We keep hearing the same thing from pilot schools: students learn on toys, then get handed a farm-size aircraft and crash it. I want a folding six-rotor training drone with the real handling, on the 1650 mm motor-to-motor wheelbase that the schools' syllabus uses. Plan on 500 a year. The build cost should stay under about €4,000 with battery, and I don't want a fortune sunk in tooling.

Ready to fly with its battery, but without payload, it has to stay under 28 kg so that two people can lift it. Folded, it must fit a van rack space of 1250 x 1100 mm, 700 mm high, and an instructor should fold and unfold it without tools. It carries a 10 kg training payload underneath, on the schools' plates with four M5 screws at 220 x 150 mm. I want thrust of at least twice the loaded weight, so that a student's mistake can be caught. It flies outdoors, in dust and the odd shower.

The schools already own 44.4 V, 22 Ah packs: 152 x 244 x 62 mm, 5 kg, some a bit swollen. One pack must give 15 minutes of hover without payload, and hover should take about 2.5 kW, because that's what the field chargers can keep up with. Packs get changed between lessons, so no tools there either, and a pack mustn't drop on anyone's feet when it's pulled out. Students will break propellers, so a school has to be able to replace blades in the field with hex keys.

---

**Six discs on 1650 mm**

Power comes first. I budget 25 kg ready to fly: 23 kg for the pieces I can count, battery included, and 2 kg for harness and small equipment. That leaves 3 kg under the limit. With payload it is 35 kg, or 343 N.

On a 1650 mm wheelbase neighbouring motors stand 825 mm apart, which caps the propeller. I take 779 mm, leaving 46 mm between tips. Six such discs have 2.86 m², so 245 N needs an ideal 245^1.5 / √(2 × 1.225 × 2.86) = 1.45 kW. At an overall efficiency of 58 %, which I still have to prove, that is 2.5 kW. Propellers of 700 mm would be easier to stow, but power rises as the diameter falls: 2.8 kW. So the large ones stay.

Four fifths of the pack is 17.6 Ah × 44.4 V = 781 Wh, or 18 minutes of hover. With payload the same sum gives 4.1 kW and 11 minutes.

The blades should give 42 N each rotor at 2,100 rpm and 150 N at 4,000. Six times 150 N is 900 N, 2.6 times the loaded weight. Hover takes about 1.6 N m at each shaft, the payload about 2.2, and full throttle about 5.8. A bought 81 × 20 mm outrunner set, good for 3 N m lasting and 6 at peak, drives the propeller directly. At 100 rpm per volt it turns 4,440 rpm unloaded on this pack, a tenth above the 4,000 of full thrust, so there is no gearbox.

**Closing the ring**

Fixed arms would span over 1.7 m even without blades, so the arms fold. Folding them down is compact, but each motor then reaches 482 mm below its arm. With the arms 487 mm up, that is 5 mm off the ground. Standing the aircraft as high as the 700 mm limit allows gives about 106 mm, but someone must still hold each arm up while locking it. I fold them sideways instead, all the same way, on vertical pins that carry the weight.

The pin stands 387 mm from the centre and 25 mm beside the arm. After 112° each motor lies just outside the next hinge, and its tube snaps into a clip there. The ring measures about 1100 × 975 mm. The price is an order of opening: an arm must swing out some way before its neighbour can open fully.

**A joint that must not rattle**

At full thrust the hinge sees 150 N × 0.438 m = 66 N m. An over-centre latch would be quicker, but folded every lesson it would soon have play. I use a captive sleeve that slides over the joint and screws on to an M52 × 4 thread, half on the fork and half on the swinging knuckle, until a cone wedges them together. The sleeve can go 3 mm further, which at a taper of 0.08 takes up 0.24 mm on the radius. Whether the nylon bears the load flight after flight, while it creeps under the wedge, isn't shown yet: that needs a load and endurance test.

Fork, knuckle, sleeve and clip are glass-filled nylon. There are 3,000 of each a year, so moulds pay. Sockets, pin holes and the sleeve's thread are machined afterwards, because draft has no place in a fit.

The outer arm is a bought carbon tube, 35 × 32 mm. Where it leaves the knuckle it carries 150 × 0.375 = 56 N m on 1,268 mm³, or 44 MPa. The inner arm is an eight-sided aluminium extrusion, 38 mm across flats with a 2.5 mm wall, sawn and drilled. It sees 98 N m at the body, under 40 MPa. Its flats stop it turning.

The six inner arms enter one moulded nylon body. Coring those sockets would take six slides in the tool. At 500 bodies I would rather mill them through moulded ribs.

**Motor and propeller**

A die-cast aluminium pot clamps the tube and holds the speed controller. The tube's wall is thin, so the clamp screws get only 0.5 N m, and a cross bolt sets the motor upright. The motor base, bell and shaft are turned. Two 12 × 24 × 6 mm sealed bearings carry the shaft, and a clip under the lower one takes the 150 N of thrust. Twelve channels milled in the bell pump air past the windings.

The blades are moulded nylon and fold about pivots 36 mm from the axis. At 4,000 rpm a blade of about 56 g, centred 177 mm out, pulls 1.74 kN; I design for 1.8 kN. A plain screw in single shear would bend, so each blade turns on an 8 mm steel bush held at both ends, in the hub and in a plate above it. Two disc springs per blade give the friction. A broken blade comes off with four screws, but blades are replaced in matched pairs.

**Five kilograms under the belly**

A pack on top would mean opening the weather cover every lesson. I hang it between the legs, in a bay with a door at the rear. The pack is strapped to a bent aluminium sled that runs in two acetal rails. One spring latch locks it. A second stops it after 148 mm, with 110 mm still in the rails, and it comes free only when that knob is pulled too. Lintel and fans stand 12 mm above the lapped straps, which leaves room for a swollen pack.

The bay's floor is a flat 3 mm aluminium tray with four M5 nuts at 220 × 150 mm for the payload. Bolted under clamps on the four carbon legs, it also ties them together. The sheet-metal pieces are laser cut, since 500 aircraft a year would not repay press tools. The hood is moulded ASA.

**Leads**

Two 4 AWG leads run from an anti-spark plug under the belly to M8 terminals on a power board in the body's well. Each arm has a plugged pair and a signal lead inside it, sleeved where they pass the hinge. The compasses sit in the satellite antennas out on two arms, away from the main leads. A deck above the board carries the flight controller and radios.

**Building and mending**

Legs and power board go on the body first. Inner arms, motors and outer arms are built on the bench. The inner arms are pushed into the body, the outer ones are pinned to them, and the leads are fed to the well before the root bolts go in. Deck, cover and bay follow, and the blades come last. Replacing an outer arm means opening the cover and lifting the deck to unplug it, then drawing that arm's two root bolts, its leads and one hinge pin.

**Check against the brief**

- Wheelbase 1650 mm: met.
- Under 28 kg: met at 25 kg, if the 2 kg allowance holds.
- Folded 1250 × 1100 × 700 mm: met, about 1100 × 975 × 599 mm with the propellers parked along their arms.
- Folding without tools: met. Arming only with locked arms: missed. Nothing senses an unlocked sleeve, so the crew must look at all six. Before release, the aircraft must be made to refuse arming until all six are screwed home. Still to be worked out are a sensor at each hinge that tells a tight sleeve from a loose one, although wear lets a tight one sit up to 3 mm further on, and its lead to the flight controller.
- 10 kg payload on the M5 pattern: pattern met, for plates that reach no more than 90 mm behind the centre and 130 mm to each side, clear of the latches and nuts under the tray; strength to be tested.
- Twice the loaded weight in thrust: about 2.2 times by estimate, to be tested on a nearly empty pack too, whose sagging voltage calls for more current. All six motors at full throttle would give 2.6 times, but draw about 366 A through the pack's 300 A fuse, and if that blows in flight, the aircraft falls. Twice the weight takes about 267 A, so the flight controller, which reads the total from the current sensor, must be set to hold it to 300 A before release.
- 15 minutes of hover: 18 by estimate, to be tested.
- 2.5 kW in hover: to be tested, with no margin.
- The schools' 44.4 V packs: fit met, with 12 mm over the straps for swelling, once they carry the matching plug and a 300 A fuse. Whether a swollen one may fly stays open: its cells are damaged and can catch fire. The schools must be asked to withdraw those until the packs' maker clears them, and to confirm that the others can give 300 A, which is 14 C.
- Pack change without tools: met. No dropped pack: missed. Pulling both knobs does free it, so a hand belongs under the sled. Before release, rails and second latch must be changed so that the sled comes free only while it is being lifted. Still to be worked out is where it finds the height: the grooves leave it 0.5 mm, and a swollen pack needs the 12 mm under the lintel.
- Blades replaced with hex keys: met, with fresh thread lock on the screws.
- Dust and showers: to be tested. The well sheds rain and drains, but is not tight, and the hinges, the bay's doorway and its roof slots are open.
- €4,000: not costed. Milled body sockets, laser-cut sheet, sawn extrusion and bought tubes serve it. Little money in tooling: not shown. Build, moulds and dies must be priced before release, and the buyer asked how much the tools may cost.

The motors are stopped by radio only. The battery plug is the one hard cut-off, and it sits under the belly, where a hand must pass below the propellers. A stop that is safe to reach is missed. Before release, the aircraft needs a second stop, separate from the control radio and worked from outside the discs. What cuts the current, how it is worked and how it is kept from tripping in flight have still to be worked out. None of the four changes called for here before release is in the model yet: it still has sleeves that nothing senses and a sled that comes free when both knobs are pulled, and it lacks the current limit and the second stop.

design.py (build123d, millimetres) builds the pieces and their assembly, and ends with product, the parts list, where each made piece names the folder of its shop programs. Its other words: bodies: what moves as one, the first standing still; joins: how the copies of a body hold; joints: a tree, each at 0 in the pose drawn; stops: copies that meet at the end of a range; followers: pushed along until they touch; cables: drawn only; order: each copy with the way it comes from, and how far; show: about six seconds of the product at work; limbs: a latch, tab or flap that bends as part of its piece; carries: the load of its use; yearly: how many are made in a year; spec: the ratings, loads, sizes and flows of such a product; drives: what moves each axis; tools: tool points with their payload; balances: it walks, flies, swims or balances; tolerances: datums, sizes and fits that matter, by piece. Part 1 of 4:

FILE: design.py
"""Folding training hexacopter: six ring-folding arms, 1650 mm wheelbase, drawn folded for carrying."""
import functools
import math

from build123d import *


# Layout. An arm's own frame has x outward along the arm and z = 0 on its axis.
ARMS = range(6)
ARM_STEP = 60
ARM_Z = 487
MOTOR_R = 825
PROPELLER_D = 779
PIVOT_R, PIVOT_Y = 387, 25
FOLD = 112
REACH = MOTOR_R - PIVOT_R
PARKED = [-23, 0, 0, 0, 0, 0]
DRAFT = 0.6
LEAD_IN = 0.6  # the chamfer at the mouth of each socket
WASHER4_T = 0.8

# Body
BODY_TOP, BODY_BOTTOM, RIB_TOP = 38, -36, 31
FACE_R, FACE_HALF, SIDE_HALF, WAIST = 170, 34, 29, (132, 60)
BODY_WALL, FLOOR, BODY_CORNER = 3, 3.5, 8
RIB, CELL_CORNER = 2, 2.5
WELL_R = 78  # across the flats of the central well, halved
SOCKET_HALF = 22
PAD_R, PAD_D = 169, 59
CROSS_RIBS = (102, 123, 144)
ROOT_BOLTS, ROOT_BOSS_D, ROOT_BOSS_Z = (102, 144), 10, 26
CABLE_BORE = 32
ARM_WAYS = {"red": (5.5, 9, 4), "black": (-5.5, 9, 4), "signal": (11.5, 1, 2.5), "coaxial": (-11, 3, 2), "compass": (-10.5, -2.5, 2)}  # y, z and diameter of each lead in the arm's grommet
INSERT_D, INSERT_L, BOSS_D = 4, 5, 8.5
CANOPY_SCREW_R, CANOPY_SEAT = 159, 36
DECK_SCREW_R = 88
GROMMET_AT, GROMMET_HOLE = (0, 22), 46  # passes the main leads with their lugs and sensor
DRAIN_AT, DRAIN_D = (0, -70), 2.5
MAIN_SOCKET_Y, MAIN_SOCKET, MAIN_SCREW_X = 140, (48, 36, 20), 29  # a QS12 pair under the belly
STATUS_D, STATUS_X = 8, 16

# Canopy
CANOPY_WALL, CANOPY_PLAY = 2.4, 0.6
GASKET_T, GASKET_GAP = 3, 2  # closed-cell foam, squeezed by a third
SKIRT_Z, FLANGE_Z, CROWN_Z, DOME_R = 31, BODY_TOP + GASKET_GAP + CANOPY_WALL, 79, 158
SKIRT_CHAMFER, CREASE_SLOPE, CREASE_BLEND = 3, 35, 4
SPINE = [(52, -175), (66, -20), (66, 30), (56, 175)]
SHOULDER, SHOULDER_DROP = [(116, -140), (128, -42), (66, 10)], 5
HAUNCH, HAUNCH_DROP = [(122, -70), (120, 6), (101, 44), (84, 135)], 9.5

# Deck and boards
DECK_AF, DECK_T = 190, 2
BOARD_AF, BOARD_T, BOARD_Z = 146, 2.4, -27
BOARD_SCREWS = [(68, a) for a in (30, 150, 210, 330)]
ARM_PLUG_R, ARM_PLUG_PITCH, ARM_PLUG_PIN = 50, 10.9, 6  # XT90
AUX_PLUG_R, AUX_PLUG_PITCH, AUX_PLUG_PIN, AUX_PLUG_ANGLES = 66, 5, 1.6, (90, 270)  # XT30
PLUG_SEAT, PIN_PLAY = 5, 0.2
PLUG_GRIP = 0.04
LEAD_D, LEAD_X, LEAD_SLOT = 11.5, 14, (56, 32)  # 4 AWG
TERMINAL_Y, TERMINAL, TERMINAL_PIN = -10, (18, 11), 12  # M8
LUG_PALM, LUG_BARREL = (16, 2.5), (12, 16)
LUG_WASHER, LUG_SPRING, LUG_SPRING_H = (8.4, 20, 2), (8.4, 18, 2), 2.4  # the conical washer is 2.6 high when free, and keeps 6 kN on the lug as the copper settles
SENSOR = (24, 10)
BAY_WAY, RADIO_WAY = (7, 4.6), (2, 13, 2)  # in the floor's grommet: y and diameter of the bay's four wires; x, y and diameter of the radio's leads
LIGHT_BOARD, LIGHT_LEADS, LIGHT_LEAD_HOLE = (13, 29, 1), [(1.3, -9.5), (-1.3, -9.5)], 0.8

# Inner arm and root collar
ARM_AF, ARM_WALL, ARM_FROM, ARM_LENGTH = 38, 2.5, 81, 293
ARM_CORNER = 8  # the radius of the mill that cuts its socket
ARM_RIB = (2.5, 8)  # inside four flats, so that the screws have 5 mm of thread
ARM_PLAY = 0.35  # takes the extrusion's tolerance
COLLAR_D, COLLAR_L, COLLAR_BAND, COLLAR_RIBS = 58, 21, 6, 30

# Hinge. x = 0 lies at the pivot.
FORK_AF, FORK_FROM = 45, -70
FORK_STOP = ARM_FROM + ARM_LENGTH - PIVOT_R
FORK_WEB = 4
FORK_RIM = (5, 1)  # the band round its mouth: width and height
LUG_IN, LUG_TOP, LUG_OUT, LUG_POCKET = 21.6, 27.2, 28, 3.2
LUG = [(-24, -42), (-10, -42), (-1, -28), (-1, 11), (9, 18), (9, 34), (-8, 34), (-17, 14), (-17, -22), (-24, -30)]
LUG_POCKETS = [[(-14, 13), (-14, 3), (-4, 3), (-4, 15), (-10, 22)], [(-14, 1), (-14, -11), (-4, -11), (-4, 1)], [(-14, -13), (-14, -26), (-9, -33), (-4, -27), (-4, -13)]]
GUSSET, GUSSET_T = [(-27, 8), (-12, 8), (-12, 22.5)], 2  # a rib under each lug, which leads the pin's pull into the socket's wall
TOP_SCREWS, SIDE_SCREWS, PORT_X, PORT_D = (-59, -27), (-52, -26), -43, 10
CLIP_BOLT = (-17, -35)
PIN_D, BUSH_D, BUSH_FLANGE = 6, 8, (11, 2)
LOCK_D, LOCK_PITCH, LOCK_FROM, LOCK_TO = 52, 4, 12, 34  # M52 x 4
LOCK_PLAY, LOCK_ROOT = 0.3, 1.24  # off the moulded crests, and the groove's width at its root, which leaves 0.45 between the flanks
TONGUE_R, TONGUE_END, CONE_FROM, CONE_TAPER = 23.6, 54, 39, 0.08
LOCK_RESERVE = 3  # how much further the sleeve can be screwed on to take up tolerance and wear
KNUCKLE_D, KNUCKLE_L, KNUCKLE_LIP, KNUCKLE_BOSS = 41, 63, 3, (13, 21.2)
KNUCKLE_LANDS = [(0, 5.5, 27), (13, 17, 27), (16, 27, 2.2)]  # from y, to y and half height
WEB_FROM, WEB_TO, WEB_FOOT, WEB_Z = 0.1, 5.1, 2, 20.8  # the web between the barrel and the pin's boss
WEB_FILLET, WEB_RIB_R = 3.5, 27  # its blend into the barrel, and the radius at which its two ribs meet it
KNUCKLE_BORE, KNUCKLE_FLARE = 35.3, 2  # the glue line, and the flare on which the leads slide
RIVETS, RIVET_HEAD, RIVET_SUNK = (22, 48), 7.5, 0.4
CROSS_HOLE, MOUNT_CROSS_HOLE = 4.1, 4.3  # for the tube's rivets and cross bolt
TUBE_D, TUBE_BORE, TUBE_L = 35, 32, 383
TUBE_SCATTER, TUBE_GAP = 0.05, 1  # on its ground diameter, as bought; its holes place it, and both ends stay clear of their sockets' floors
SLEEVE_D, SLEEVE_L, SLEEVE_FLUTES, SLEEVE_PARKED = 59, 62, 24, 223
STOP_RING_X, STOP_RING = 300, (39, 5)  # keeps the sleeve off the parking clip's seat
SLEEVE_RELIEF = 6  # run-out for the threading tool
CLIP_W, CLIP_T, CLIP_GAP, CLIP_FOOT, CLIP_PLAY = 20, 2.8, 28.5, 11, 0.1
FINGER_ROOT, FINGER_IN = 56, 11.6
FINGER_FILLET = 3  # behind the root, where the finger bends most
FINGER_OUT = FINGER_IN + CLIP_T

# Drive unit. z = 0 lies on the arm's axis.
POT_D, POT_RIM, POT_BOTTOM, POT_WALL, POT_CHAMFER = 88, 1, -24, 3, 6
CLAMP_D, CLAMP_FROM = 42, -102
CLAMP_FLOOR = KNUCKLE_LIP + TUBE_L + 2 * TUBE_GAP - REACH
CLAMP_BORE = TUBE_D + TUBE_SCATTER + 0.05  # the largest tube slides in, and the slit closes on the smallest
CLAMP_SLIT, SLIT_SAW = 2, (-69, -44)  # where the 63 mm saw's centre stops: the slit runs on to the tube's end
CLAMP_SCREWS, CLAMP_SCREW_Y, EAR_TOP, EAR_BOTTOM = (-94, -78), -25.5, 5, -8
CROSS_BOLT_X, CROSS_PAD_D, CROSS_PAD_Z = -61, 9, 21.5  # sets the motor upright and keeps it on the tube
BASE_PCD, BASE_SCREW_SEAT = 74, -5
REGISTER, BASE_SPIGOT = (66, 2), (65.8, 1.5)
FINS, FIN_PITCH, FIN_H = 7, 8, 6
LENS_X, LENS_SLOT = 26, (26, 10)
BASE_TOP, BASE_RECESS_D = 8, 62
BEARING, BEARING_SEAT = (12, 24, 6), 23.99  # 6901
LOWER_BEARING_Z, UPPER_BEARING_Z = 5, 29
STEM_D, STEM_TOP, STEM_FOOT_D = 32, 36.5, 38
RETAINER_T, RETAINER_PCD, RETAINER_THREAD, RETAINER_DRILLED = 1.5, 31, 5.5, 6.5
PHASE_D, PHASE_HOLE, PHASE_R, PHASE_ANGLES = 4, 6.5, 25, (-20, -40, -60)  # 12 AWG
ESC, ESC_X = (36, 62, 12), -1
PHASE_PLUG, PHASE_PLUG_AT, PHASE_PITCH = (12, 20, 8), (6, 16), 6
STATOR_D, STATOR_Z, STATOR_H, SLOTS = 81, 13, 20, 36
MAGNET_BORE, POLES = 82, 40
BELL_D, RING_BORE, RING_Z, BELL_Z, BELL_TOP = 89, 86, 10, 37, 45
BELL_SPIGOT, BELL_CEILING = 3, 38
VENTS, VENT_W, VENT_TOP = 12, 10, 40
VENT_POCKET, VENT_POCKET_TOP = (27, 34), 42
JOURNAL_D = 11.99  # slides in the bearings
PRELOAD_SPRING = (12.3, 15.8)
INNER_SPACER, SPACER_COLLAR = (12.1, 15.5, 17.7), (20.4, 3)  # 0.3 short, so that the spring bears through the balls
SHAFT_SEAT_D, SHAFT_PRESS, SHAFT_HEAD, SHAFT_END, CLIP_GROOVE = 15, 0.04, (19, 2), 1, (9, 1.15)

# Propeller
BLADE_PIVOT, HUB_PCD, HUB_DISC_D, HUB_END_D, HUB_WAIST = 36, 36, 45, 24, 19
HUB_T, HUB_PLATE_T, HUB_BLOCK, HUB_PLATE_SCREW = 7, 4, (18, 48.6), 19
BLADE_L = PROPELLER_D / 2 - BLADE_PIVOT
ROOT_D, ROOT_T, BLADE_BUSH_D = 22, 6.5, 8
THRUST_WASHER, WASHER_T, SHIM_T = (8.2, 18), 1, 0.5  # a plastic washer on each side of the root, and a steel shim under the springs
BUSH_HEAD, BUSH_SEAT, BUSH_THREAD = (11, 1.8), (12, 2), 14  # the bush's head, its counterbore under the hub, and its M5 thread
BUSH_PRESS, BUSH_PLAY = 0.04, 0.05
# Two disc springs in series, 1.8 high when free and 0.8 when flat, press each root with 130 N.
# Root, washers, shim and hub scatter by 0.25 either way, which leaves 85 to 155 N
DISC_SPRING, SPRING_GAP = (8.2, 16, 0.4), 1.3
HUB_GAP = round(ROOT_T + 2 * WASHER_T + SHIM_T + SPRING_GAP, 1)
BLADE_Z = BELL_TOP + HUB_T + WASHER_T + ROOT_T / 2
ROOT_HEEL = 10.7  # flat for the gate
TOE_IN, BLADE_STOP = 3, 94.3
BLADE_EDGE = 0.9
BLADE_CAMBER = 0.03  # of the chord; with the pitch it gives 42 N at 2100 rpm and 150 N at 4000
# distance from the pivot, leading edge, trailing edge, thickness, pitch angle, rise
BLADE_ROWS = [(14, 10.5, -10.5, 6.2, 0, 0), (26, 12, -13, 5.8, 7, 0.4), (42, 18, -23, 4.9, 17, 1.6), (60, 21, -29, 4.5, 21, 2.6), (85, 22, -29.5, 4.3, 20, 2.5), (130, 21, -26.5, 4.1, 17, 2),
              (185, 19.5, -23, 3.8, 14, 1.6), (240, 17.5, -19, 3.4, 12, 1.6), (290, 15, -15.5, 3, 10.5, 1.6), (325, 12.5, -12.5, 2.5, 9.5, 1.6), (343, 9, -10.5, 2, 9, 1.6), (BLADE_L, 3, -8, 1.5, 8.5, 1.6)]
HOLDER_T, HOLDER_AT = 20, [240, 280, 280, 295, 280, 270]
HOLDER = [(53, 80), (58, 24), (40, -22), (14, -22), (13, -8)]
HOLDER_SLOT_W, HOLDER_SLOT_Y, HOLDER_SLOT_TOP, HOLDER_GRIP = 35, 22, 65, 34
HOLDER_SLOT_H = 41  # lets it rise off the tube while it is drawn off the blades
HOLDER_AWAY = 380

# Antennas
POST_D, POST_H, POST_FOOT, POST_FLARE = 19, 43.5, 3.5, (23, 8)
POST_HEEL, POST_TOE = 21.5, 25  # its foot is longer toward the hinge, and lies flat beside the fork's rim one way round only
ANTENNA_D, ANTENNA_SEAM = 36, 8
SPIGOT_D, SPIGOT_L, SPIGOT_FLAT, SPIGOT_PLAY = 14, 12, 5.5, 0.3  # the flat faces the body, and gives the compass its heading
SPIGOT_THREAD, ANTENNA_SCREW_SEAT = 6.5, 8.5  # M3
ANTENNA_H = 599 - ARM_Z - FORK_AF / 2 - POST_H
ANTENNA_ARMS = (0, 3)
WHIPS, WHIP, WHIP_THREAD = [(-122, 142), (122, 142)], (12, 110), 6  # the radio's antennas hang under the tray

# Landing gear
LEG_TOP, LEG_LEAN, LEG_BEARING = (100, 62), 23.5, 20
LEG_D, SKID_D, TUBE_WALL = 20, 18, 1.5
SKID_FRONT, SKID_L = -327, 545
CAP_D, CAP_L, CAP_END = 28, 70, 5
SKID_Z = CAP_D / 2
LEG_SPAN = (ARM_Z + BODY_BOTTOM - SKID_Z) / math.cos(math.radians(LEG_LEAN))
LEG_SEAT, LEG_SOCKET_L, LEG_SOCKET_D, LEG_FLANGE_T = 10, 52, 27, 4
LEG_BOLTS = [(x, y) for x in (-10, 10) for y in (-19, 19)]
LEG_SOCKET_SCREW, LEG_SLIT_END = (-18, -43), 20
EAR_T, SLIT = 3.5, 2
TEE_L, TEE_D, TEE_H, TEE_SEAT, TEE_SCREW = 48, 25, 50, 13, (-19, 24)
LEG_BORE, TEE_BORE, DRILL_POINT = LEG_D + 0.1, SKID_D + 0.1, 0.3
TEE_SKEW = math.degrees(math.asin(math.sin(math.radians(LEG_LEAN)) * math.sin(math.radians(LEG_BEARING))))
LEG_CLAMP_L, LEG_CLAMP_D, LEG_CLAMP_EAR, LEG_CLAMP_END, LEG_CLAMP_BOLT = 30, 26, 4, 23, (17.5, 11)
LEG_CLAMP_LUG, TRAY_BOLT_IN, TRAY_BOLT_THREAD, TRAY_BOLT_DRILLED = (28.5, 12), 24, 11, 13

# Battery bay
TRAY_Z, TRAY_T, TRAY_END, TRAY_SIDE, TRAY_EAR = 264, 3, 155, (145, 45), 10
HOOD = [(100, -152), (128, -112), (128, 112), (100, 152)]
HOOD_H, HOOD_WALL, HOOD_DRAFT, HOOD_CHAMFER = 97, 3, 2, 8
HOOD_DOOR = (182, 84)  # lintel and fans clear a pack that is 2 mm over size and has swollen by a tenth, with its straps lapped on top
HOOD_FEET = [(x, y) for x in (-137, 137) for y in (-50, 50)]
HOOD_RIB_Y, HOOD_RIB = 104, (7, 3, 50)
FANS, FAN_SIZE, FAN_T, FAN_HOLES, FAN_BORE, GUARD_D = [(-70, -112), (70, -112), (78, -57)], 40, 10, 32, 38, 54
PLATE_T = 2
VENT_PLATE = [(30, -126), (40, -112), (40, -78), (49, -66), (49, 96)]
VENT_SCREWS = [(x, y) for x in (-33, 33) for y in (-108, 88)]
VENT_ROWS, VENT_PITCH, VENT_FIRST, VENT_WINDOW = 11, 16, -92, (64, 180, -10)
BAY_SOCKET_AT, PAYLOAD_SOCKET_AT, PANEL_THREAD = (100, 15), (111, 100), 12  # M12 x 1
PAYLOAD_NUTS, CLINCH_HOLE = [(x, y) for x in (-110, 110) for y in (-75, 75)], 6.4  # M5
BATTERY, BATTERY_PAD_T = (152, 244, 62), 2
BATTERY_PAD, BATTERY_PAD_X = (42, 236), 53
STRAP_Y, STRAP_W, STRAP_T, STRAP_LAP = 55, 25, 1.5, 100
STRAP_INNER_X = 28  # between these slots the straps lie on top of the sled, out of the latches' way
SLED_W, SLED_T, SLED_BEND, SLED_TAB_H, SLED_TABS = 174, 2.5, 2.5, 18, (32, 56)
STOP_PAD, STOP_PAD_X, STOP_PAD_Z = (16, 12), 44, 11  # rubber between the battery and the sled's stops
SLED_SIDE, SLED_SIDE_H, SLED_RELIEF = (86, 202), 26, 8  # the side walls that carry the handle, from y to y
HANDLE_D, HANDLE_L, HANDLE_Y, HANDLE_Z, HANDLE_THREAD, HANDLE_DRILLED = 16, 156, 190, 15, 12, 14  # M5
RAIL, RAIL_X, RAIL_GROOVE, RAIL_FLARE = (15, 280, 8), 82, (5.4, 3), (8, 1.2)
RAIL_SCREWS, RAIL_SCREW_IN, RAIL_HOLE = (-110, 0, 110), 10.5, 5  # the holes let the acetal grow
LATCH_X, LATCH_Y = 16, 112  # the right latch locks the sled, the left one is its out-stop
LATCH_PIN, LATCH_PLAY, LATCH_STROKE, LATCH_NOSE, LATCH_FLANGE, LATCH_SCREW_Y = 6, 0.4, 6, 10, (14, 36, 6), 13
SLED_TRAVEL, OUT_STOP_SLOT = 148, 20  # at the out-stop 110 mm of the sled's edges are still in the rails, and the pack's middle lies at the door

LOW = (Align.CENTER, Align.CENTER, Align.MIN)
HIGH = (Align.CENTER, Align.CENTER, Align.MAX)


def tan(degrees):
    return math.tan(math.radians(degrees))


def polar(radius, degrees):
    return radius * math.cos(math.radians(degrees)), radius * math.sin(math.radians(degrees))


def turned(point, degrees):
    return tuple(Vector(point).rotate(Axis.Z, degrees))[:len(point)]


def both_sides(points):
    """An outline from its right half, which is listed from front to back."""
    return [*points, *((-x, y) for x, y in reversed(points))]


def outline(points, radius=0.0, inset=0.0):
    """A polygon with rounded corners, set in from the given points."""
    with BuildSketch() as sketch:
        area = sum(a[0] * b[1] - a[1] * b[0] for a, b in zip(points, points[1:] + points[:1]))
        Polygon(*(points if area > 0 else points[::-1]), align=None)
        if inset:
            offset(amount=-inset, kind=Kind.INTERSECTION)
        if radius:
            fillet(sketch.vertices(), radius)
    return sketch.sketch


def regular(across_flats, sides):
    """A polygon with a flat toward +x."""
    return outline([polar(across_flats / 2 / math.cos(math.pi / sides), (k + 0.5) * 360 / sides) for k in range(sides)])


def drafted(sketch, z0, z1, draft=DRAFT):
    """A prism that has this outline at z0 and narrows toward z1 by the draft."""
    prisms = [Solid.extrude(face, (0, 0, z1 - z0)) for face in sketch.faces()]
    walls = [[face for face in prism.faces() if abs(face.normal_at().Z) < 0.5] for prism in prisms]
    return Pos(0, 0, z0) * Part([prism.draft(faces, Plane.XY, math.copysign(draft, z1 - z0)) for prism, faces in zip(prisms, walls)])


def drafted_both(sketch, half, draft=DRAFT):
    """A prism that narrows both ways from its parting at z = 0."""
    return drafted(sketch, 0, half, draft) + drafted(sketch, 0, -half, draft)


def octagon_bar(across_flats, x0, x1, draft=0.0):
    """An eight-sided bar along x, which widens from x0 to x1 by the draft."""
    grown = across_flats + 2 * abs(x1 - x0) * tan(draft)
    return Rot(0, 90, 0) * drafted(regular(grown, 8), x1, x0, draft)


def spun(points, axis=Axis.Z):
    """A solid of revolution from (radius, height) points."""
    plane = Plane.XZ if axis == Axis.Z else Plane.YX
    return revolve(plane * outline(points), axis, mode=Mode.PRIVATE)


def peg(diameter, z0, z1, draft=DRAFT):
    """A round pin of this diameter at z0, which widens toward z1 by the draft."""
    return spun([(0, z0), (diameter / 2, z0), (diameter / 2 + abs(z1 - z0) * tan(draft), z1), (0, z1)])


def ring(bore, outside, height):
    with BuildPart() as part:
        Cylinder(outside / 2, height, align=LOW)
        Hole(bore / 2)
    return part.part


# The four legs: the frame of each socket's flange, and the frame along the leg (z up the leg)
LEG_FLANGES = [Pos(sx * LEG_TOP[0], sy * LEG_TOP[1], ARM_Z + BODY_BOTTOM) * Rot(0, 0, math.degrees(math.atan2(sy * tan(LEG_BEARING), sx))) for sx, sy in ((1, 1), (-1, 1), (-1, -1), (1, -1))]
LEGS = [flange * Rot(0, -LEG_LEAN, 0) for flange in LEG_FLANGES]
LEG_HOLES = [tuple((flange * Pos(x, y)).position)[:2] for flange in LEG_FLANGES for x, y in LEG_BOLTS]
SKID_X = (LEGS[0] * Pos(0, 0, -LEG_SPAN)).position.X

# The arms: root, hinge, folded outer arm, motor and rotor
ROOTS = [Pos(0, 0, ARM_Z) * Rot(0, 0, k * ARM_STEP) for k in ARMS]
FORKS = [root * Pos(PIVOT_R, 0) for root in ROOTS]
OUTERS = [fork * Pos(0, PIVOT_Y) * Rot(0, 0, FOLD) * Pos(0, -PIVOT_Y) for fork in FORKS]
MOTORS = [outer * Pos(REACH, 0) for outer in OUTERS]
ROTORS = [motor * Rot(0, 0, angle) for motor, angle in zip(MOTORS, PARKED)]
BLADES = [rotor * Pos(0, side * BLADE_PIVOT, BLADE_Z) * Rot(0, 0, 180 + side * TOE_IN) for rotor in ROTORS for side in (1, -1)]

# Each parking clip stands square to the folded tube of the arm before it
CLIPS = [fork * Pos(*CLIP_BOLT) * Rot(0, 0, FOLD - ARM_STEP - 90) for fork in FORKS]
CLIP_REACH = (OUTERS[0].inverse() * CLIPS[1]).position.Y


# Body and canopy

MAIN_SCREWS = [(side * MAIN_SCREW_X, MAIN_SOCKET_Y) for side in (-1, 1)]
TERMINALS = [(side * LEAD_X, TERMINAL_Y) for side in (1, -1)]


def body_outline(inset=0.0):
    right = [turned((FACE_R, -FACE_HALF), -ARM_STEP), turned((FACE_R, FACE_HALF), -ARM_STEP), (WAIST[0], -WAIST[1]), (FACE_R, -SIDE_HALF)]
    return outline(both_sides(right + [(x, -y) for x, y in reversed(right)]), max(BODY_CORNER - inset, 3), inset)


def socket_bore():
    """What is milled out for one arm: collar seat, eight-sided bore and cable way."""
    with BuildPart() as bore:
        extrude(Plane.YZ.offset(ARM_FROM) * arm_outline(ARM_PLAY / 2), PAD_R - ARM_FROM)
        add(Rot(0, 90, 0) * arm_lead_in(PAD_R, -1))
        add(spun([(0, WELL_R - 2), (CABLE_BORE / 2, WELL_R - 2), (CABLE_BORE / 2, PAD_R), (PAD_D / 2, PAD_R), (PAD_D / 2, FACE_R + 1), (0, FACE_R + 1)], Axis.X))
    return bore.part


def socket_pockets():
    """The rib grid above one arm socket's roof, the deep one under it, and room for its bolts."""
    def cells(edges, half):
        with BuildSketch() as grid:
            for a, b in zip(edges, edges[1:]):
                with Locations([((a + b) / 2, side * (half + RIB / 2) / 2) for side in (-1, 1)]):
                    RectangleRounded(b - a - RIB, half - RIB / 2, 1.2)
        return grid.sketch

    edges = [WELL_R + BODY_WALL - RIB / 2, *CROSS_RIBS, FACE_R - BODY_WALL + 0.6]
    with BuildPart(mode=Mode.PRIVATE) as under:
        add(drafted(cells(edges, ARM_AF / 2), BODY_BOTTOM, ARM_AF / 2 + 1))
        roof = [(ARM_AF, BODY_BOTTOM), (ARM_AF, -12), (7.5, ARM_AF / 2 - 0.5)]
        extrude(Plane.YZ * outline(both_sides(roof)), FACE_R, mode=Mode.INTERSECT)
    with BuildPart() as pockets:
        add(drafted(cells(edges, SOCKET_HALF - BODY_WALL), RIB_TOP, 10))
        add(octagon_bar(2 * SOCKET_HALF, WELL_R, PAD_R), mode=Mode.SUBTRACT)
        add(under.part)
        with Locations([(x, 0) for x in ROOT_BOLTS]):
            for way, rim in ((1, RIB_TOP), (-1, BODY_BOTTOM)):
                add(peg(ROOT_BOSS_D + 1, way * ROOT_BOSS_Z, rim, 2))
            add(peg(ROOT_BOSS_D - 1, -ROOT_BOSS_Z, ROOT_BOSS_Z - 4), mode=Mode.SUBTRACT)
            add(peg(ROOT_BOSS_D, ROOT_BOSS_Z, ROOT_BOSS_Z - 5, 1), mode=Mode.SUBTRACT)
            add([peg(4.5, 0, way * ROOT_BOSS_Z) for way in (1, -1)])
    return pockets.part


def bay_cells():
    """The deep cells between the sockets, and the central well."""
    with BuildSketch() as cells:
        add(body_outline(BODY_WALL + 0.4))
        add(regular(2 * (WELL_R + BODY_WALL), 6), mode=Mode.SUBTRACT)
        with PolarLocations(FACE_R, 6):
            Rectangle(2 * FACE_R, 2 * SOCKET_HALF, mode=Mode.SUBTRACT)
        for flange in LEG_FLANGES:
            with Locations(Pos(0, 0, -flange.position.Z) * flange):
                Rectangle(80, RIB, mode=Mode.SUBTRACT)
        Rectangle(RIB, 2 * FACE_R, mode=Mode.SUBTRACT)
        with Locations((0, -128), (0, 128)):
            Rectangle(110, RIB, mode=Mode.SUBTRACT)
        add(regular(2 * WELL_R, 6))
    return Sketch([Face(cell.outer_wire().offset_2d(-CELL_CORNER - 0.5).offset_2d(CELL_CORNER).offset_2d(0.5, kind=Kind.INTERSECTION)) for cell in cells.faces()])


@functools.cache
def body_moulding():
    floor = BODY_BOTTOM + FLOOR
    screws = [(polar(CANOPY_SCREW_R, k * ARM_STEP), CANOPY_SEAT) for k in ARMS] + [(polar(DECK_SCREW_R, k * ARM_STEP), RIB_TOP) for k in ARMS]
    pockets = socket_pockets()
    with BuildPart() as body:
        add(drafted(body_outline(), BODY_TOP, BODY_BOTTOM))
        fillet(body.faces().sort_by(Axis.Z)[0].edges(), 2.5)
        add(drafted(body_outline(BODY_WALL), BODY_TOP, RIB_TOP, 1), mode=Mode.SUBTRACT)
        add(drafted(bay_cells(), RIB_TOP, floor), mode=Mode.SUBTRACT)
        with PolarLocations(0, 6):
            add(pockets, mode=Mode.SUBTRACT)
        # bosses for the inserts of canopy, deck and power board
        add([Pos(*at) * peg(BOSS_D, top, SOCKET_HALF - 1, 1) for at, top in screws] + [Pos(*polar(*at)) * peg(BOSS_D, BOARD_Z, floor - 1, 1) for at in BOARD_SCREWS])
        with Locations([(*at, SOCKET_HALF + 1) for at, top in screws] + [(*polar(*at), floor - 1) for at in BOARD_SCREWS]):
            Cylinder(INSERT_D / 2, 14, align=LOW, mode=Mode.SUBTRACT)
        with Locations([(*at, floor) for at in LEG_HOLES + MAIN_SCREWS]):
            Hole(4.5 / 2, FLOOR + 1)
        with Locations((*DRAIN_AT, floor)):
            Hole(DRAIN_D / 2, FLOOR + 1)
        with Locations((*GROMMET_AT, floor)):
            add(peg(GROMMET_HOLE, -FLOOR, 0, 1), mode=Mode.SUBTRACT)
    return body.part


REAR_Y = turned((FACE_R, FACE_HALF), ARM_STEP)[1] - BODY_TOP * tan(DRAFT)


def make_body():
    with BuildPart() as body:
        add(body_moulding())
        with PolarLocations(0, 6):
            add(socket_bore(), mode=Mode.SUBTRACT)
        with Locations(Plane.ZX.offset(REAR_Y) * Pos(0, STATUS_X)):
            Cylinder(STATUS_D / 2, 10, mode=Mode.SUBTRACT)
    return body.part


def canopy_skin(inset):
    """The canopy as a solid, set in from its outside: skirt, flat flange, and three domed tiers with sloped creases."""
    rise = CROWN_Z - FLANGE_Z
    radius = (DOME_R ** 2 + rise ** 2) / (2 * rise)
    edge, flange = inset - CANOPY_PLAY - CANOPY_WALL, FLANGE_Z - inset
    chamfer_size = 0 if inset else SKIRT_CHAMFER / 2
    levels = [(SKIRT_Z - inset, edge - 0.2), (flange - 2 * chamfer_size, edge)] + ([(flange, edge + chamfer_size)] if chamfer_size else [])
    with BuildPart() as skin:
        loft([Pos(0, 0, z) * body_outline(step) for z, step in levels], ruled=True)
        for points, drop in ((SPINE, 0), (SHOULDER, SHOULDER_DROP), (HAUNCH, HAUNCH_DROP)):
            slope = tan(CREASE_SLOPE if drop else CREASE_SLOPE / 3)
            with BuildPart(mode=Mode.PRIVATE) as tier:
                loft([Pos(0, 0, z) * outline(both_sides(points), 0, inset * math.hypot(1, slope) + (z - FLANGE_Z) * slope) for z in (-40, CROWN_Z)], ruled=True)
                with Locations(Pos(0, 0, CROWN_Z - drop - radius) * Rot(0, 90, 0)):
                    Sphere(radius - inset, mode=Mode.INTERSECT)
                fillet(tier.faces().filter_by(GeomType.SPHERE).edges(), CREASE_BLEND - inset)
                split(bisect_by=Plane.XY.offset(flange), keep=Keep.TOP)
            add(tier.part)
    return skin.part


def canopy_room():
    with BuildPart() as room:
        add(canopy_skin(CANOPY_WALL))
        with PolarLocations(CANOPY_SCREW_R, 6):
            add(peg(12, CANOPY_SEAT, FLANGE_Z, 2), mode=Mode.SUBTRACT)
    return room.part


@functools.cache
def make_canopy():
    with BuildPart() as canopy:
        add(canopy_skin(0))
        add(canopy_room(), mode=Mode.SUBTRACT)
        with PolarLocations(CANOPY_SCREW_R, 6):
            add(peg(7.6, CANOPY_SEAT + CANOPY_WALL, FLANGE_Z + 2, 2), mode=Mode.SUBTRACT)
            Hole(4 / 2, 2 * FLANGE_Z)
    return canopy.part


def make_canopy_gasket():
    with BuildPart() as gasket:
        with BuildSketch():
            add(body_outline(-0.2))
            add(body_outline(BODY_WALL), mode=Mode.SUBTRACT)
        extrude(amount=GASKET_T)
    return gasket.part


def make_deck():
    with BuildPart() as deck:
        with BuildSketch() as plan:
            add(regular(DECK_AF, 6))
            fillet(plan.vertices(), 12)
            with PolarLocations(DECK_SCREW_R, 6):
                Circle(3.4 / 2, mode=Mode.SUBTRACT)
            with PolarLocations(68, 6, 30):
                SlotOverall(36, 16, rotation=90, mode=Mode.SUBTRACT)
        extrude(amount=DECK_T)
    return deck.part


def plug_pins(radius, pitch, angle):
    """A socket's minus and plus pole."""
    return [turned((radius, side * pitch / 2), angle) for side in (-1, 1)]


def make_power_board():
    with BuildPart() as board:
        with BuildSketch():
            add(regular(BOARD_AF, 6))
            with Locations(GROMMET_AT):
                SlotOverall(*LEAD_SLOT, mode=Mode.SUBTRACT)
            with Locations([polar(*at) for at in BOARD_SCREWS]):
                Circle(3.2 / 2, mode=Mode.SUBTRACT)
            with Locations(TERMINALS):
                Circle((TERMINAL_PIN + PIN_PLAY) / 2, mode=Mode.SUBTRACT)
            with Locations([pin for k in ARMS for pin in plug_pins(ARM_PLUG_R, ARM_PLUG_PITCH, k * ARM_STEP)]):
                Circle((ARM_PLUG_PIN + PIN_PLAY) / 2, mode=Mode.SUBTRACT)
            with Locations([pin for angle in AUX_PLUG_ANGLES for pin in plug_pins(AUX_PLUG_R, AUX_PLUG_PITCH, angle)]):
                Circle((AUX_PLUG_PIN + PIN_PLAY) / 2, mode=Mode.SUBTRACT)
        extrude(amount=BOARD_T)
    return board.part


# Inner arm and hinge

def arm_outline(grow=0.0):
    with BuildSketch() as section:
        add(regular(ARM_AF + 2 * grow, 8))
        fillet(section.vertices(), ARM_CORNER + grow)
    return section.sketch


def arm_lead_in(mouth, inward, grow=ARM_PLAY / 2):
    """The chamfer of an eight-sided socket along z."""
    return drafted(arm_outline(grow + LEAD_IN), mouth, mouth + inward * LEAD_IN, 45)


def make_root_collar():
    """Along z, from the face that bears on the body."""
    radius, mouth = COLLAR_D / 2, ARM_PLAY / 2 + COLLAR_L * tan(DRAFT)
    with BuildPart() as collar:
        add(spun([(0, 0), (radius, 0), (radius - 0.25, COLLAR_L - 1), (radius - 1.2, COLLAR_L), (0, COLLAR_L)]))
        with PolarLocations(radius + 0.6, COLLAR_RIBS):
            add(peg(3.2, COLLAR_BAND, COLLAR_L, 1), mode=Mode.SUBTRACT)
        add(spun([(0, 0), (radius - 3.2, 0), (radius - 3.6, COLLAR_L - 3), (0, COLLAR_L - 3)]), mode=Mode.SUBTRACT)
        add(drafted(arm_outline(2.6), COLLAR_L - 2, 0))
        add(drafted(arm_outline(mouth), COLLAR_L, 0), mode=Mode.SUBTRACT)
        add(arm_lead_in(COLLAR_L, -1, mouth - 0.1), mode=Mode.SUBTRACT)
    return collar.part


def socket_screws():
    """Where the fork's screws stand on its socket, as frames whose z points outward; the two on top come first."""
    return [Pos(x, 0, FORK_AF / 2) for x in TOP_SCREWS] + [Pos(x, side * FORK_AF / 2, 0) * Rot(-90 * side, 0, 0) for side in (1, -1) for x in SIDE_SCREWS]


def arm_section():
    with BuildSketch() as section:
        add(arm_outline())
        add(arm_outline(-ARM_WALL), mode=Mode.SUBTRACT)
        with PolarLocations(ARM_AF / 2 - ARM_WALL, 4):
            RectangleRounded(2 * ARM_RIB[0], ARM_RIB[1], 1.5)
    return section.sketch


def make_inner_arm():
    """An eight-sided profile along x."""
    to_fork = Pos(PIVOT_R - ARM_FROM, 0)
    with BuildPart() as arm:
        extrude(Plane.YZ * arm_section(), ARM_LENGTH)
        with Locations([(x - ARM_FROM, 0) for x in ROOT_BOLTS]):
            Hole(4.5 / 2)
        with Locations([to_fork * place for place in socket_screws()]):
            Hole(4 / 2, 10)  # M4
        with Locations(to_fork * Pos(PORT_X, 0, FORK_AF / 2)):
            Hole(PORT_D / 2, 10)
    return arm.part


def lock_thread_groove():
    """The helical groove of the coarse lock thread, along x."""
    root, crest = TONGUE_R + 0.05, LOCK_D / 2 - LOCK_PLAY + 0.2
    half = LOCK_ROOT / 2 + (crest - root) * tan(30)
    turn = Helix(LOCK_PITCH, LOCK_PITCH, root, mode=Mode.PRIVATE)
    section = Plane.XZ * outline([(root, -LOCK_ROOT / 2), (crest, -half), (crest, half), (root, LOCK_ROOT / 2)])
    groove = Rot(0, 90, 0) * Rot(0, 0, 90) * sweep(section, turn, is_frenet=True, mode=Mode.PRIVATE)
    return [Pos(x, 0) * groove for x in range(LOCK_FROM - LOCK_PITCH, LOCK_TO, LOCK_PITCH)]


def cone_r(x):
    """The radius of the lock's cone, on tongue, knuckle and locked sleeve alike."""
    return TONGUE_R - (x - CONE_FROM) * CONE_TAPER


def lock_half(bore, start, side):
    """One half of the threaded, coned collet that the sleeve draws shut; side is its sign of y."""
    crest = LOCK_D / 2 - LOCK_PLAY
    with BuildPart(mode=Mode.PRIVATE) as half:
        add(spun([(bore, start), (TONGUE_R, start), (TONGUE_R, LOCK_FROM), (crest, LOCK_FROM + 1.4), (crest, LOCK_TO - 1.4), (TONGUE_R, LOCK_TO), (TONGUE_R, CONE_FROM),
                  (cone_r(TONGUE_END), TONGUE_END), (bore, TONGUE_END)], Axis.X))
        split(bisect_by=Plane.XZ, keep=Keep.TOP if side < 0 else Keep.BOTTOM)
        for groove in lock_thread_groove():
            add(groove, mode=Mode.SUBTRACT)
    return half.part


def between_lugs():
    """All that lies between the lugs, whose inner faces open out to each side by the draft."""
    far = LUG_IN + 100 * tan(DRAFT)
    return extrude(Plane.YZ * outline([(0, LUG_IN), (-100, far), (-100, -far), (0, -LUG_IN), (100, -far), (100, far)]), 150, both=True, mode=Mode.PRIVATE)


def fork_core():
    with BuildPart() as core:
        add(Rot(0, 90, 0) * drafted(arm_outline(-0.1), FORK_FROM - 1, FORK_STOP))
        add(spun([(0, FORK_STOP), (CABLE_BORE / 2 + 0.2, FORK_STOP), (CABLE_BORE / 2, FORK_STOP + FORK_WEB + 1), (0, FORK_STOP + FORK_WEB + 1)], Axis.X))
    return core.part


@functools.cache
def fork_moulding():
    face = FORK_STOP + FORK_WEB
    tongue = lock_half(KNUCKLE_D / 2 + 0.1, face - 1, -1)
    with BuildPart(mode=Mode.PRIVATE) as lugs:
        add(drafted(outline(LUG, 5), LUG_IN, LUG_TOP, 1))
        for points in LUG_POCKETS:
            add(drafted(outline(points, 0.8), LUG_TOP, LUG_TOP - LUG_POCKET, 2), mode=Mode.SUBTRACT)
        for at, boss, bore in (((0, PIVOT_Y), 13, BUSH_D - 0.8), (CLIP_BOLT, 9, 4.4)):
            with Locations(at):
                add(peg(boss, LUG_OUT, LUG_TOP, 30))
                add(peg(bore, LUG_IN, LUG_OUT), mode=Mode.SUBTRACT)
        mirror(about=Plane.XY)
        add(between_lugs(), mode=Mode.SUBTRACT)
    with BuildPart(mode=Mode.PRIVATE) as gussets:
        add(drafted(outline(GUSSET), FORK_AF / 2 - GUSSET_T - 1, FORK_AF / 2, 1))
        split(bisect_by=Plane.XY.offset(FORK_AF / 2 - GUSSET_T).rotated((DRAFT, 0, 0)), keep=Keep.TOP)
        mirror(about=Plane.XY)
    with BuildPart() as fork:
        add(octagon_bar(FORK_AF, FORK_FROM, face - 1))
        add(octagon_bar(FORK_AF + 2 * FORK_RIM[1], FORK_FROM, FORK_FROM + FORK_RIM[0]))
        add(Plane.XZ * drafted_both(outline([(FORK_STOP, -LUG_IN - 2), (face, -LUG_IN - 2), (face, LUG_IN + 2), (FORK_STOP, LUG_IN + 2)]), FORK_AF / 2 + 0.5))
        add([lugs.part, gussets.part, tongue])
        add(fork_core(), mode=Mode.SUBTRACT)
    return fork.part


def make_hinge_fork():
    with BuildPart() as fork:
        add(fork_moulding())
        extrude(Plane.YZ.offset(FORK_FROM) * arm_outline(ARM_PLAY / 2), FORK_STOP - FORK_FROM, mode=Mode.SUBTRACT)
        add(Rot(0, 90, 0) * arm_lead_in(FORK_FROM, 1), mode=Mode.SUBTRACT)
        with Locations(socket_screws()):
            Hole(4.5 / 2, 5)
        with Locations((PORT_X, 0, FORK_AF / 2)):
            Hole(PORT_D / 2, 5)
        with Locations((0, PIVOT_Y)):
            Hole(BUSH_D / 2)
    return fork.part


def make_hinge_bush():
    """The flange stands on z = 0; the shank is knurled, and 0.04 tight in its lug."""
    shank, bore, length = BUSH_D / 2 + 0.02, PIN_D / 2 + 0.01, LUG_OUT - KNUCKLE_BOSS[1] - 0.1
    with BuildPart() as bush:
        add(spun([(bore, BUSH_FLANGE[1]), (BUSH_FLANGE[0] / 2, BUSH_FLANGE[1]), (BUSH_FLANGE[0] / 2, 0), (shank, 0), (shank, 0.5 - length), (shank - 0.3, -length), (bore, -length)]))
    return bush.part


def knuckle_core():
    """The tube's socket as it is moulded, with stock for boring."""
    mouth, floor, way = TUBE_D / 2 - 0.1, KNUCKLE_LIP + 0.3, TUBE_BORE / 2 - 0.5
    return spun([(0, KNUCKLE_FLARE), (way, KNUCKLE_FLARE), (way + 0.1, floor), (mouth - KNUCKLE_L * tan(DRAFT), floor), (mouth, KNUCKLE_L + 1), (0, KNUCKLE_L + 1)], Axis.X)


def knuckle_flare():
    way = TUBE_BORE / 2 - 0.5
    return spun([(0, -1), (way + KNUCKLE_FLARE + 1, -1), (way, KNUCKLE_FLARE), (0, KNUCKLE_FLARE)], Axis.X)


def web_fillet():
    """It runs round the barrel from rib to rib, and ends just inside the barrel and the web's drafted face."""
    x, r, rib = WEB_TO - 0.4 + WEB_FILLET, KNUCKLE_D / 2 - 0.1 + WEB_FILLET, KNUCKLE_LANDS[1][0] + 1
    with BuildPart() as blend:
        with BuildSketch():
            with Locations((x, r)):
                Rectangle(WEB_FILLET + 1, r, align=(Align.MAX, Align.MAX))
                Circle(WEB_FILLET, mode=Mode.SUBTRACT)
        revolve(axis=Axis.X)
        add(drafted_both(outline([(0, rib), (LOCK_FROM, rib), (LOCK_FROM, PIVOT_Y), (0, PIVOT_Y)]), WEB_Z), mode=Mode.INTERSECT)
    return blend.part


def web_ribs():
    """The two lands on the barrel's shoulders run on to the web, and rise behind the furthest place of the sleeve's mouth."""
    near, far, _ = KNUCKLE_LANDS[1]
    start, mouth, end = WEB_TO - 0.8, LOCK_FROM - LOCK_RESERVE, LOCK_FROM - 1
    with BuildPart() as ribs:
        add(spun([(0, start), (WEB_RIB_R, start), (TONGUE_R, mouth), (TONGUE_R, end), (0, end)], Axis.X))
        add(drafted_both(outline([(0, near), (LOCK_FROM, near), (LOCK_FROM, far), (0, far)]), WEB_Z, 1), mode=Mode.INTERSECT)
    return ribs.part


@functools.cache
def knuckle_moulding():
    """Its half of the collet is cored out to five lands. They stand off the tongue's edges, so that the sleeve presses the barrel into the tongue."""
    boss_d, boss_z = KNUCKLE_BOSS
    with BuildPart(mode=Mode.PRIVATE) as lands:
        for near, far, half in KNUCKLE_LANDS:
            add(drafted_both(outline([(LOCK_FROM - 2, near), (TONGUE_END + 1, near), (TONGUE_END + 1, far), (LOCK_FROM - 2, far)]), half, 1))
    with BuildPart() as knuckle:
        add(lock_half(KNUCKLE_D / 2 - 1, LOCK_FROM - 3, 1))
        add(lands.part, mode=Mode.INTERSECT)
        add(spun([(0, 0), (KNUCKLE_D / 2, 0), (KNUCKLE_D / 2, KNUCKLE_L - 1), (KNUCKLE_D / 2 - 1, KNUCKLE_L), (0, KNUCKLE_L)], Axis.X))
        add(drafted_both(outline([(WEB_FROM, WEB_FOOT), (WEB_TO, WEB_FOOT), (WEB_TO, PIVOT_Y), (WEB_FROM, PIVOT_Y)]), WEB_Z))
        add([web_fillet(), web_ribs()])
        with Locations((0, PIVOT_Y)):
            add([peg(boss_d - 0.5, z, 0) for z in (boss_z, -boss_z)])
            add([peg(PIN_D - 1, 0, z) for z in (boss_z, -boss_z)], mode=Mode.SUBTRACT)
        add([knuckle_core(), knuckle_flare()], mode=Mode.SUBTRACT)
    return knuckle.part


# The rivets' heads lie sunk in the side of the barrel that the tongue covers; z points outward
RIVET_SEATS = [Pos(x, RIVET_SUNK - KNUCKLE_D / 2) * Rot(90, 0, 0) for x in RIVETS]


def make_hinge_knuckle():
    bore = KNUCKLE_BORE / 2
    with BuildPart() as knuckle:
        add(knuckle_moulding())
        add(spun([(0, KNUCKLE_LIP), (bore, KNUCKLE_LIP), (bore, KNUCKLE_L - LEAD_IN), (bore + LEAD_IN, KNUCKLE_L), (0, KNUCKLE_L)], Axis.X), mode=Mode.SUBTRACT)
        with Locations((0, PIVOT_Y)):
            Hole(PIN_D / 2 + 0.05)
        with Locations([seat * Pos(0, 0, RIVET_SUNK) for seat in RIVET_SEATS]):
            CounterSinkHole(CROSS_HOLE / 2, RIVET_HEAD / 2 + RIVET_SUNK, 6, 90)
    return knuckle.part


def make_outer_tube():
    """Along x, in the knuckle's frame. It comes with its holes drilled in one jig: they set the motor's axis parallel to the hinge pin."""
    with BuildPart() as tube:
        with BuildSketch(Plane.YZ.offset(KNUCKLE_LIP + TUBE_GAP)):
            Circle(TUBE_D / 2)
            Circle(TUBE_BORE / 2, mode=Mode.SUBTRACT)
        extrude(amount=TUBE_L)
        with Locations(RIVET_SEATS):
            Hole(CROSS_HOLE / 2, 8)
        with Locations((REACH + CROSS_BOLT_X, 0)):
            Hole(CROSS_HOLE / 2)
    return tube.part


def sleeve_bore(threaded=True):
    """(radius, height) up the sleeve's inside: thread, run-out, cone for the collet, room for the knuckle's end, lip on the tube."""
    runout, cone, seat = LOCK_TO - LOCK_FROM + SLEEVE_RELIEF, TONGUE_END - LOCK_FROM + LOCK_RESERVE, KNUCKLE_L - LOCK_FROM + LOCK_RESERVE
    wide = cone_r(LOCK_FROM + runout)
    mouth = [(LOCK_D / 2, 0), (LOCK_D / 2, runout)] if threaded else [(wide + 0.3, 0)]
    return mouth + [(wide, runout), (cone_r(LOCK_FROM + cone), cone), (KNUCKLE_D / 2 + 0.3, cone), (KNUCKLE_D / 2 + 0.2, seat), (TUBE_D / 2 + 0.3, seat), (TUBE_D / 2 + 0.2, SLEEVE_L)]


def sleeve_moulding(threaded=False):
    radius = SLEEVE_D / 2
    with BuildPart() as sleeve:
        add(spun(sleeve_bore(threaded) + [(21, SLEEVE_L), (24, SLEEVE_L - 8), (26, 43), (26.6, 38), (radius - 0.5, 33), (radius, 0)]))
        with PolarLocations(radius + 0.6, SLEEVE_FLUTES):
            add(peg(3.2, 4, 40, 1), mode=Mode.SUBTRACT)
    return sleeve.part


def make_lock_sleeve():
    return sleeve_moulding(threaded=True)


def clip_side():
    """The clip seen along the tube: x runs from its bolt to the tube, whose axis is at CLIP_REACH."""
    inner, outer, foot = TUBE_D / 2 + 0.05, TUBE_D / 2 + 0.05 + CLIP_T, LUG_IN + (abs(CLIP_BOLT[1]) - 5) * tan(DRAFT)
    lip = math.sqrt(inner ** 2 - (CLIP_GAP / 2) ** 2)
    with BuildSketch() as side:
        back = [(0, foot), (12, foot), (36, FINGER_OUT), (CLIP_REACH - 13, FINGER_OUT)]
        add(outline(back + [(x, -z) for x, z in reversed(back)]))
        with Locations((CLIP_REACH, 0)):
            Circle(outer)
        for way in (1, -1):
            add(outline([(CLIP_REACH + x, way * z) for x, z in ((lip, CLIP_GAP / 2), (lip + 15, CLIP_GAP / 2 + 7), (lip + 13.9, CLIP_GAP / 2 + 9.3), (lip - 1, CLIP_GAP / 2 + CLIP_T))]))
        add(outline([(CLIP_REACH + x, z) for x, z in ((0, 0), (lip, -CLIP_GAP / 2), (lip + 30, -CLIP_GAP / 2 - 14), (lip + 30, CLIP_GAP / 2 + 14), (lip, CLIP_GAP / 2))]), mode=Mode.SUBTRACT)
        with Locations((CLIP_REACH, 0)):
            Circle(inner, mode=Mode.SUBTRACT)
    return side.sketch, foot

def finger_window(way):
    """The last window runs out into the jaw: it frees a long finger, and leaves a saddle for the tube."""
    back = FINGER_ROOT - FINGER_FILLET
    corner = (back, way * FINGER_IN)
    with BuildSketch() as window:
        add(outline([(x, way * z) for x, z in ((back, 1.3), (59.4, 1.3), (61, 8), (72, 8), (72, FINGER_IN))] + [corner]))
        fillet(window.vertices().sort_by_distance(corner)[1:], 1)
        fillet(window.vertices().sort_by_distance(corner)[0], FINGER_FILLET)
    return window.sketch


def clip_windows():
    cells = [[(5, 1), (19, 1), (19, 16.4), (12, 18.8), (5, 18.8)], [(21.6, 1.3), (33, 1.3), (33, 11.9), (21.6, 15.6)], [(35.6, 1.3), (50.4, 1.3), (50.4, FINGER_IN), (35.6, FINGER_IN)]]
    return [outline([(x, way * z) for x, z in cell], 1) for cell in cells for way in (1, -1)] + [finger_window(way) for way in (1, -1)]


@functools.cache
def make_parking_clip():
    side, foot = clip_side()
    with BuildPart() as clip:
        add(Plane.XZ * drafted_both(side, CLIP_W / 2))
        Box(CLIP_FOOT, CLIP_W + 2, 2 * foot + 2, mode=Mode.SUBTRACT)
        with BuildSketch():
            Circle(CLIP_FOOT / 2)
            with Locations((CLIP_FOOT / 4 + 0.5, 0)):
                Rectangle(CLIP_FOOT / 2 + 1, CLIP_FOOT - 2)
        extrude(amount=foot - CLIP_PLAY, both=True)
        for window in clip_windows():
            add([Plane.XZ * drafted(window, way * CLIP_W / 2, 0, 1) for way in (1, -1)], mode=Mode.SUBTRACT)
        add([peg(4.3, 0, way * foot) for way in (1, -1)], mode=Mode.SUBTRACT)
    return clip.part


def spigot_outline(grow=0.0):
    """The antenna's keyed spigot at its root, with its flat toward -x. Spigot and socket taper alike, so that the flats bear all along."""
    with BuildSketch() as spigot:
        Circle(SPIGOT_D / 2 + grow)
        split(bisect_by=Plane.YZ.offset(-SPIGOT_FLAT), keep=Keep.TOP)
    return spigot.sketch


def post_bore():
    """The leads' way, from the foot up to the spigot's socket."""
    bore, floor = SPIGOT_D / 2 - 0.6, POST_H - SPIGOT_L - 1
    return spun([(0, 0), (POST_FLARE[0] / 2 - 3, 0), (POST_FLARE[0] / 2 - 3.1, POST_FOOT), (bore + 0.3, POST_FOOT + POST_FLARE[1]), (bore, floor), (0, floor)])


def post_moulding():
    flare, floor, socket = POST_FLARE[0] / 2, POST_H - SPIGOT_L - 1, SPIGOT_D / 2 + SPIGOT_PLAY / 2
    with BuildPart() as post:
        with BuildSketch(mode=Mode.PRIVATE) as foot:
            with Locations(((POST_TOE - POST_HEEL) / 2, 0)):
                SlotOverall(POST_HEEL + POST_TOE, POST_D + 1)
        add(drafted(foot.sketch, 0, POST_FOOT, 2))
        add(spun([(0, 0), (flare + 0.1, 0), (flare, POST_FOOT), (POST_D / 2 + 0.3, POST_FOOT + POST_FLARE[1]), (POST_D / 2 - 0.1, POST_H), (0, POST_H)]))
        add(post_bore(), mode=Mode.SUBTRACT)
        add(drafted(spigot_outline(SPIGOT_PLAY / 2), POST_H, floor), mode=Mode.SUBTRACT)
        chamfer(post.faces().sort_by(Axis.Z)[-1].inner_wires()[0].edges(), LEAD_IN)
        # the seat of the antenna's screw
        seat = SPIGOT_L / 2 * tan(DRAFT) - ANTENNA_SCREW_SEAT
        add(drafted(outline([(-POST_D, -socket), (seat, -socket), (seat, socket), (-POST_D, socket)]), POST_H, POST_H - SPIGOT_L), mode=Mode.SUBTRACT)
        with Locations([(x - PORT_X, 0, POST_FOOT) for x in TOP_SCREWS]):
            Hole(4.5 / 2)
    return post.part


# The screw draws the spigot's flat on to the post's; z points toward the body
ANTENNA_SCREW = Pos(-ANTENNA_SCREW_SEAT, 0, POST_H - SPIGOT_L / 2) * Rot(0, -90, 0)


def make_antenna_post():
    with BuildPart() as post:
        add(post_moulding())
        with Locations(ANTENNA_SCREW):
            Hole(3.4 / 2, ANTENNA_SCREW_SEAT - SPIGOT_FLAT + 1)
    return post.part


# Drive unit

BASE_SCREWS = [polar(BASE_PCD / 2, 45 + 90 * k) for k in range(4)]
RETAINER_SCREWS = [polar(RETAINER_PCD / 2, 120 * k) for k in range(3)]
PHASE_HOLES = [polar(PHASE_R, angle) for angle in PHASE_ANGLES]
POT_FLOOR = POT_BOTTOM + POT_WALL


def lens_outline(grow):
    with BuildSketch() as plan:
        SlotOverall(LENS_SLOT[0] + 2 * grow, LENS_SLOT[1] + 2 * grow, rotation=90)
    return plan.sketch


def pot_room(rim=POT_RIM + 1):
    radius = POT_D / 2 - POT_WALL
    with BuildPart() as room:
        add(spun([(0, POT_FLOOR), (radius - 4.8, POT_FLOOR), (radius - 0.7, POT_FLOOR + 4.1), (radius, rim), (0, rim)]))
        with Locations(BASE_SCREWS):
            add(peg(11, rim, POT_BOTTOM, 2), mode=Mode.SUBTRACT)
    return room.part


def lens_window():
    return Pos(LENS_X, 0) * drafted(lens_outline(0.2), POT_FLOOR, POT_BOTTOM, 3)


def clamp_core():
    """The cored tube socket with its half-round cable way into the pot."""
    bore = CLAMP_BORE / 2 - 0.3
    with BuildPart() as core:
        add(spun([(0, CLAMP_FLOOR - 1), (bore - 1.6, CLAMP_FLOOR - 1), (bore - 2.2, -32), (0, -32)], Axis.X))
        split(bisect_by=Plane.XY.offset(-2.5).rotated((0, 2, 0)), keep=Keep.BOTTOM)
        add(spun([(0, CLAMP_FROM - 1), (bore, CLAMP_FROM - 1), (bore - 1.3, CLAMP_FLOOR - 0.4), (0, CLAMP_FLOOR - 0.4)], Axis.X))
    return core.part


@functools.cache
def mount_casting():
    radius, rim, clamp = POT_D / 2, POT_RIM + 0.4, CLAMP_D / 2
    with BuildPart(mode=Mode.PRIVATE) as neck:
        add(spun([(0, CLAMP_FLOOR), (clamp - 1, CLAMP_FLOOR), (clamp - 1.8, -30), (0, -30)], Axis.X))
        split(bisect_by=Plane.XY.offset(rim), keep=Keep.BOTTOM)
    with BuildPart() as mount:
        add(spun([(0, POT_BOTTOM), (radius - POT_CHAMFER - 0.5, POT_BOTTOM), (radius - 0.5, POT_BOTTOM + POT_CHAMFER), (radius, 0), (radius, rim), (0, rim)]))
        add(spun([(0, CLAMP_FROM), (clamp - 0.8, CLAMP_FROM), (clamp, CLAMP_FROM + 0.8), (clamp, CLAMP_FLOOR), (clamp - 2.5, CLAMP_FLOOR + 2.6), (0, CLAMP_FLOOR + 4)], Axis.X))
        add(neck.part)
        with Locations((CROSS_BOLT_X, 0)):
            add([peg(CROSS_PAD_D, way * CROSS_PAD_Z, 0, 3) for way in (1, -1)])
        with BuildSketch(mode=Mode.PRIVATE) as ear:
            with Locations([(x, CLAMP_SCREW_Y + 4) for x in CLAMP_SCREWS]):
                SlotCenterToCenter(8, 9.6, rotation=90)
        add([drafted(ear.sketch, 0, z, 2) for z in (EAR_TOP, EAR_BOTTOM)])
        add(drafted_both(outline([(x, y) for x, y in zip(sorted(CLAMP_SCREWS * 2), (-15, CLAMP_SCREW_Y - 3, CLAMP_SCREW_Y - 3, -15))]), 2.8, 3))
        with Locations([(x, CLAMP_SCREW_Y) for x in CLAMP_SCREWS]):
            add([peg(3.6, 0, EAR_TOP, 3), peg(2.5, 0, EAR_BOTTOM, 2.5)], mode=Mode.SUBTRACT)
        with BuildSketch(mode=Mode.PRIVATE) as fins:
            for k in range(FINS):
                y = (k - FINS // 2) * FIN_PITCH
                start = -19 if abs(y) > 2 * FIN_PITCH else -30
                with Locations(((start + 17) / 2, y)):
                    SlotOverall(17 - start, 2.6)
        add(drafted(fins.sketch, POT_BOTTOM, POT_BOTTOM - FIN_H, 4))
        add(pot_room(), mode=Mode.SUBTRACT)
        add(clamp_core(), mode=Mode.SUBTRACT)
        with Locations(BASE_SCREWS):
            add(peg(7.6, BASE_SCREW_SEAT, POT_BOTTOM - 1, 2), mode=Mode.SUBTRACT)
        add(lens_window(), mode=Mode.SUBTRACT)
    return mount.part


def make_motor_mount():
    with BuildPart() as mount:
        add(mount_casting())
        with Locations((0, 0, POT_RIM)):
            Cylinder(POT_D / 2 + 1, 2, align=LOW, mode=Mode.SUBTRACT)
            Hole(REGISTER[0] / 2, REGISTER[1])
        add(spun([(0, CLAMP_FROM), (CLAMP_BORE / 2 + 0.5, CLAMP_FROM), (CLAMP_BORE / 2, CLAMP_FROM + 0.5), (CLAMP_BORE / 2, CLAMP_FLOOR), (0, CLAMP_FLOOR)], Axis.X), mode=Mode.SUBTRACT)
        with Locations([(x, y, POT_RIM) for x, y in BASE_SCREWS]):
            Hole(4.5 / 2, 8)
        with Locations([(x, CLAMP_SCREW_Y, EAR_TOP) for x in CLAMP_SCREWS]):
            Hole(4 / 2, 16)  # M4 in the lower ear
            Hole(4.5 / 2, EAR_TOP)
        with Locations((CROSS_BOLT_X, 0)):
            Hole(MOUNT_CROSS_HOLE / 2)
        with BuildSketch():
            with Locations((SLIT_SAW[0] - 20, SLIT_SAW[1])):
                SlotCenterToCenter(40, 63)
        extrude(amount=CLAMP_SLIT / 2, both=True, mode=Mode.SUBTRACT)
    return mount.part


def make_light_lens():
    """A clear cup; its flange lies on z = 0."""
    with BuildPart() as lens:
        extrude(lens_outline(2), 1.5)
        add(drafted(lens_outline(0), 0, -8, 3))
        fillet(lens.faces().sort_by(Axis.Z)[0].edges(), 1.5)
        add(drafted(lens_outline(-1.3), 1.5, -6.5, 3), mode=Mode.SUBTRACT)
    return lens.part


def make_light_board():
    with BuildPart() as board:
        with BuildSketch():
            RectangleRounded(*LIGHT_BOARD[:2], 4)
            with Locations(LIGHT_LEADS):
                Circle(LIGHT_LEAD_HOLE / 2, mode=Mode.SUBTRACT)
        extrude(amount=LIGHT_BOARD[2])
    return board.part
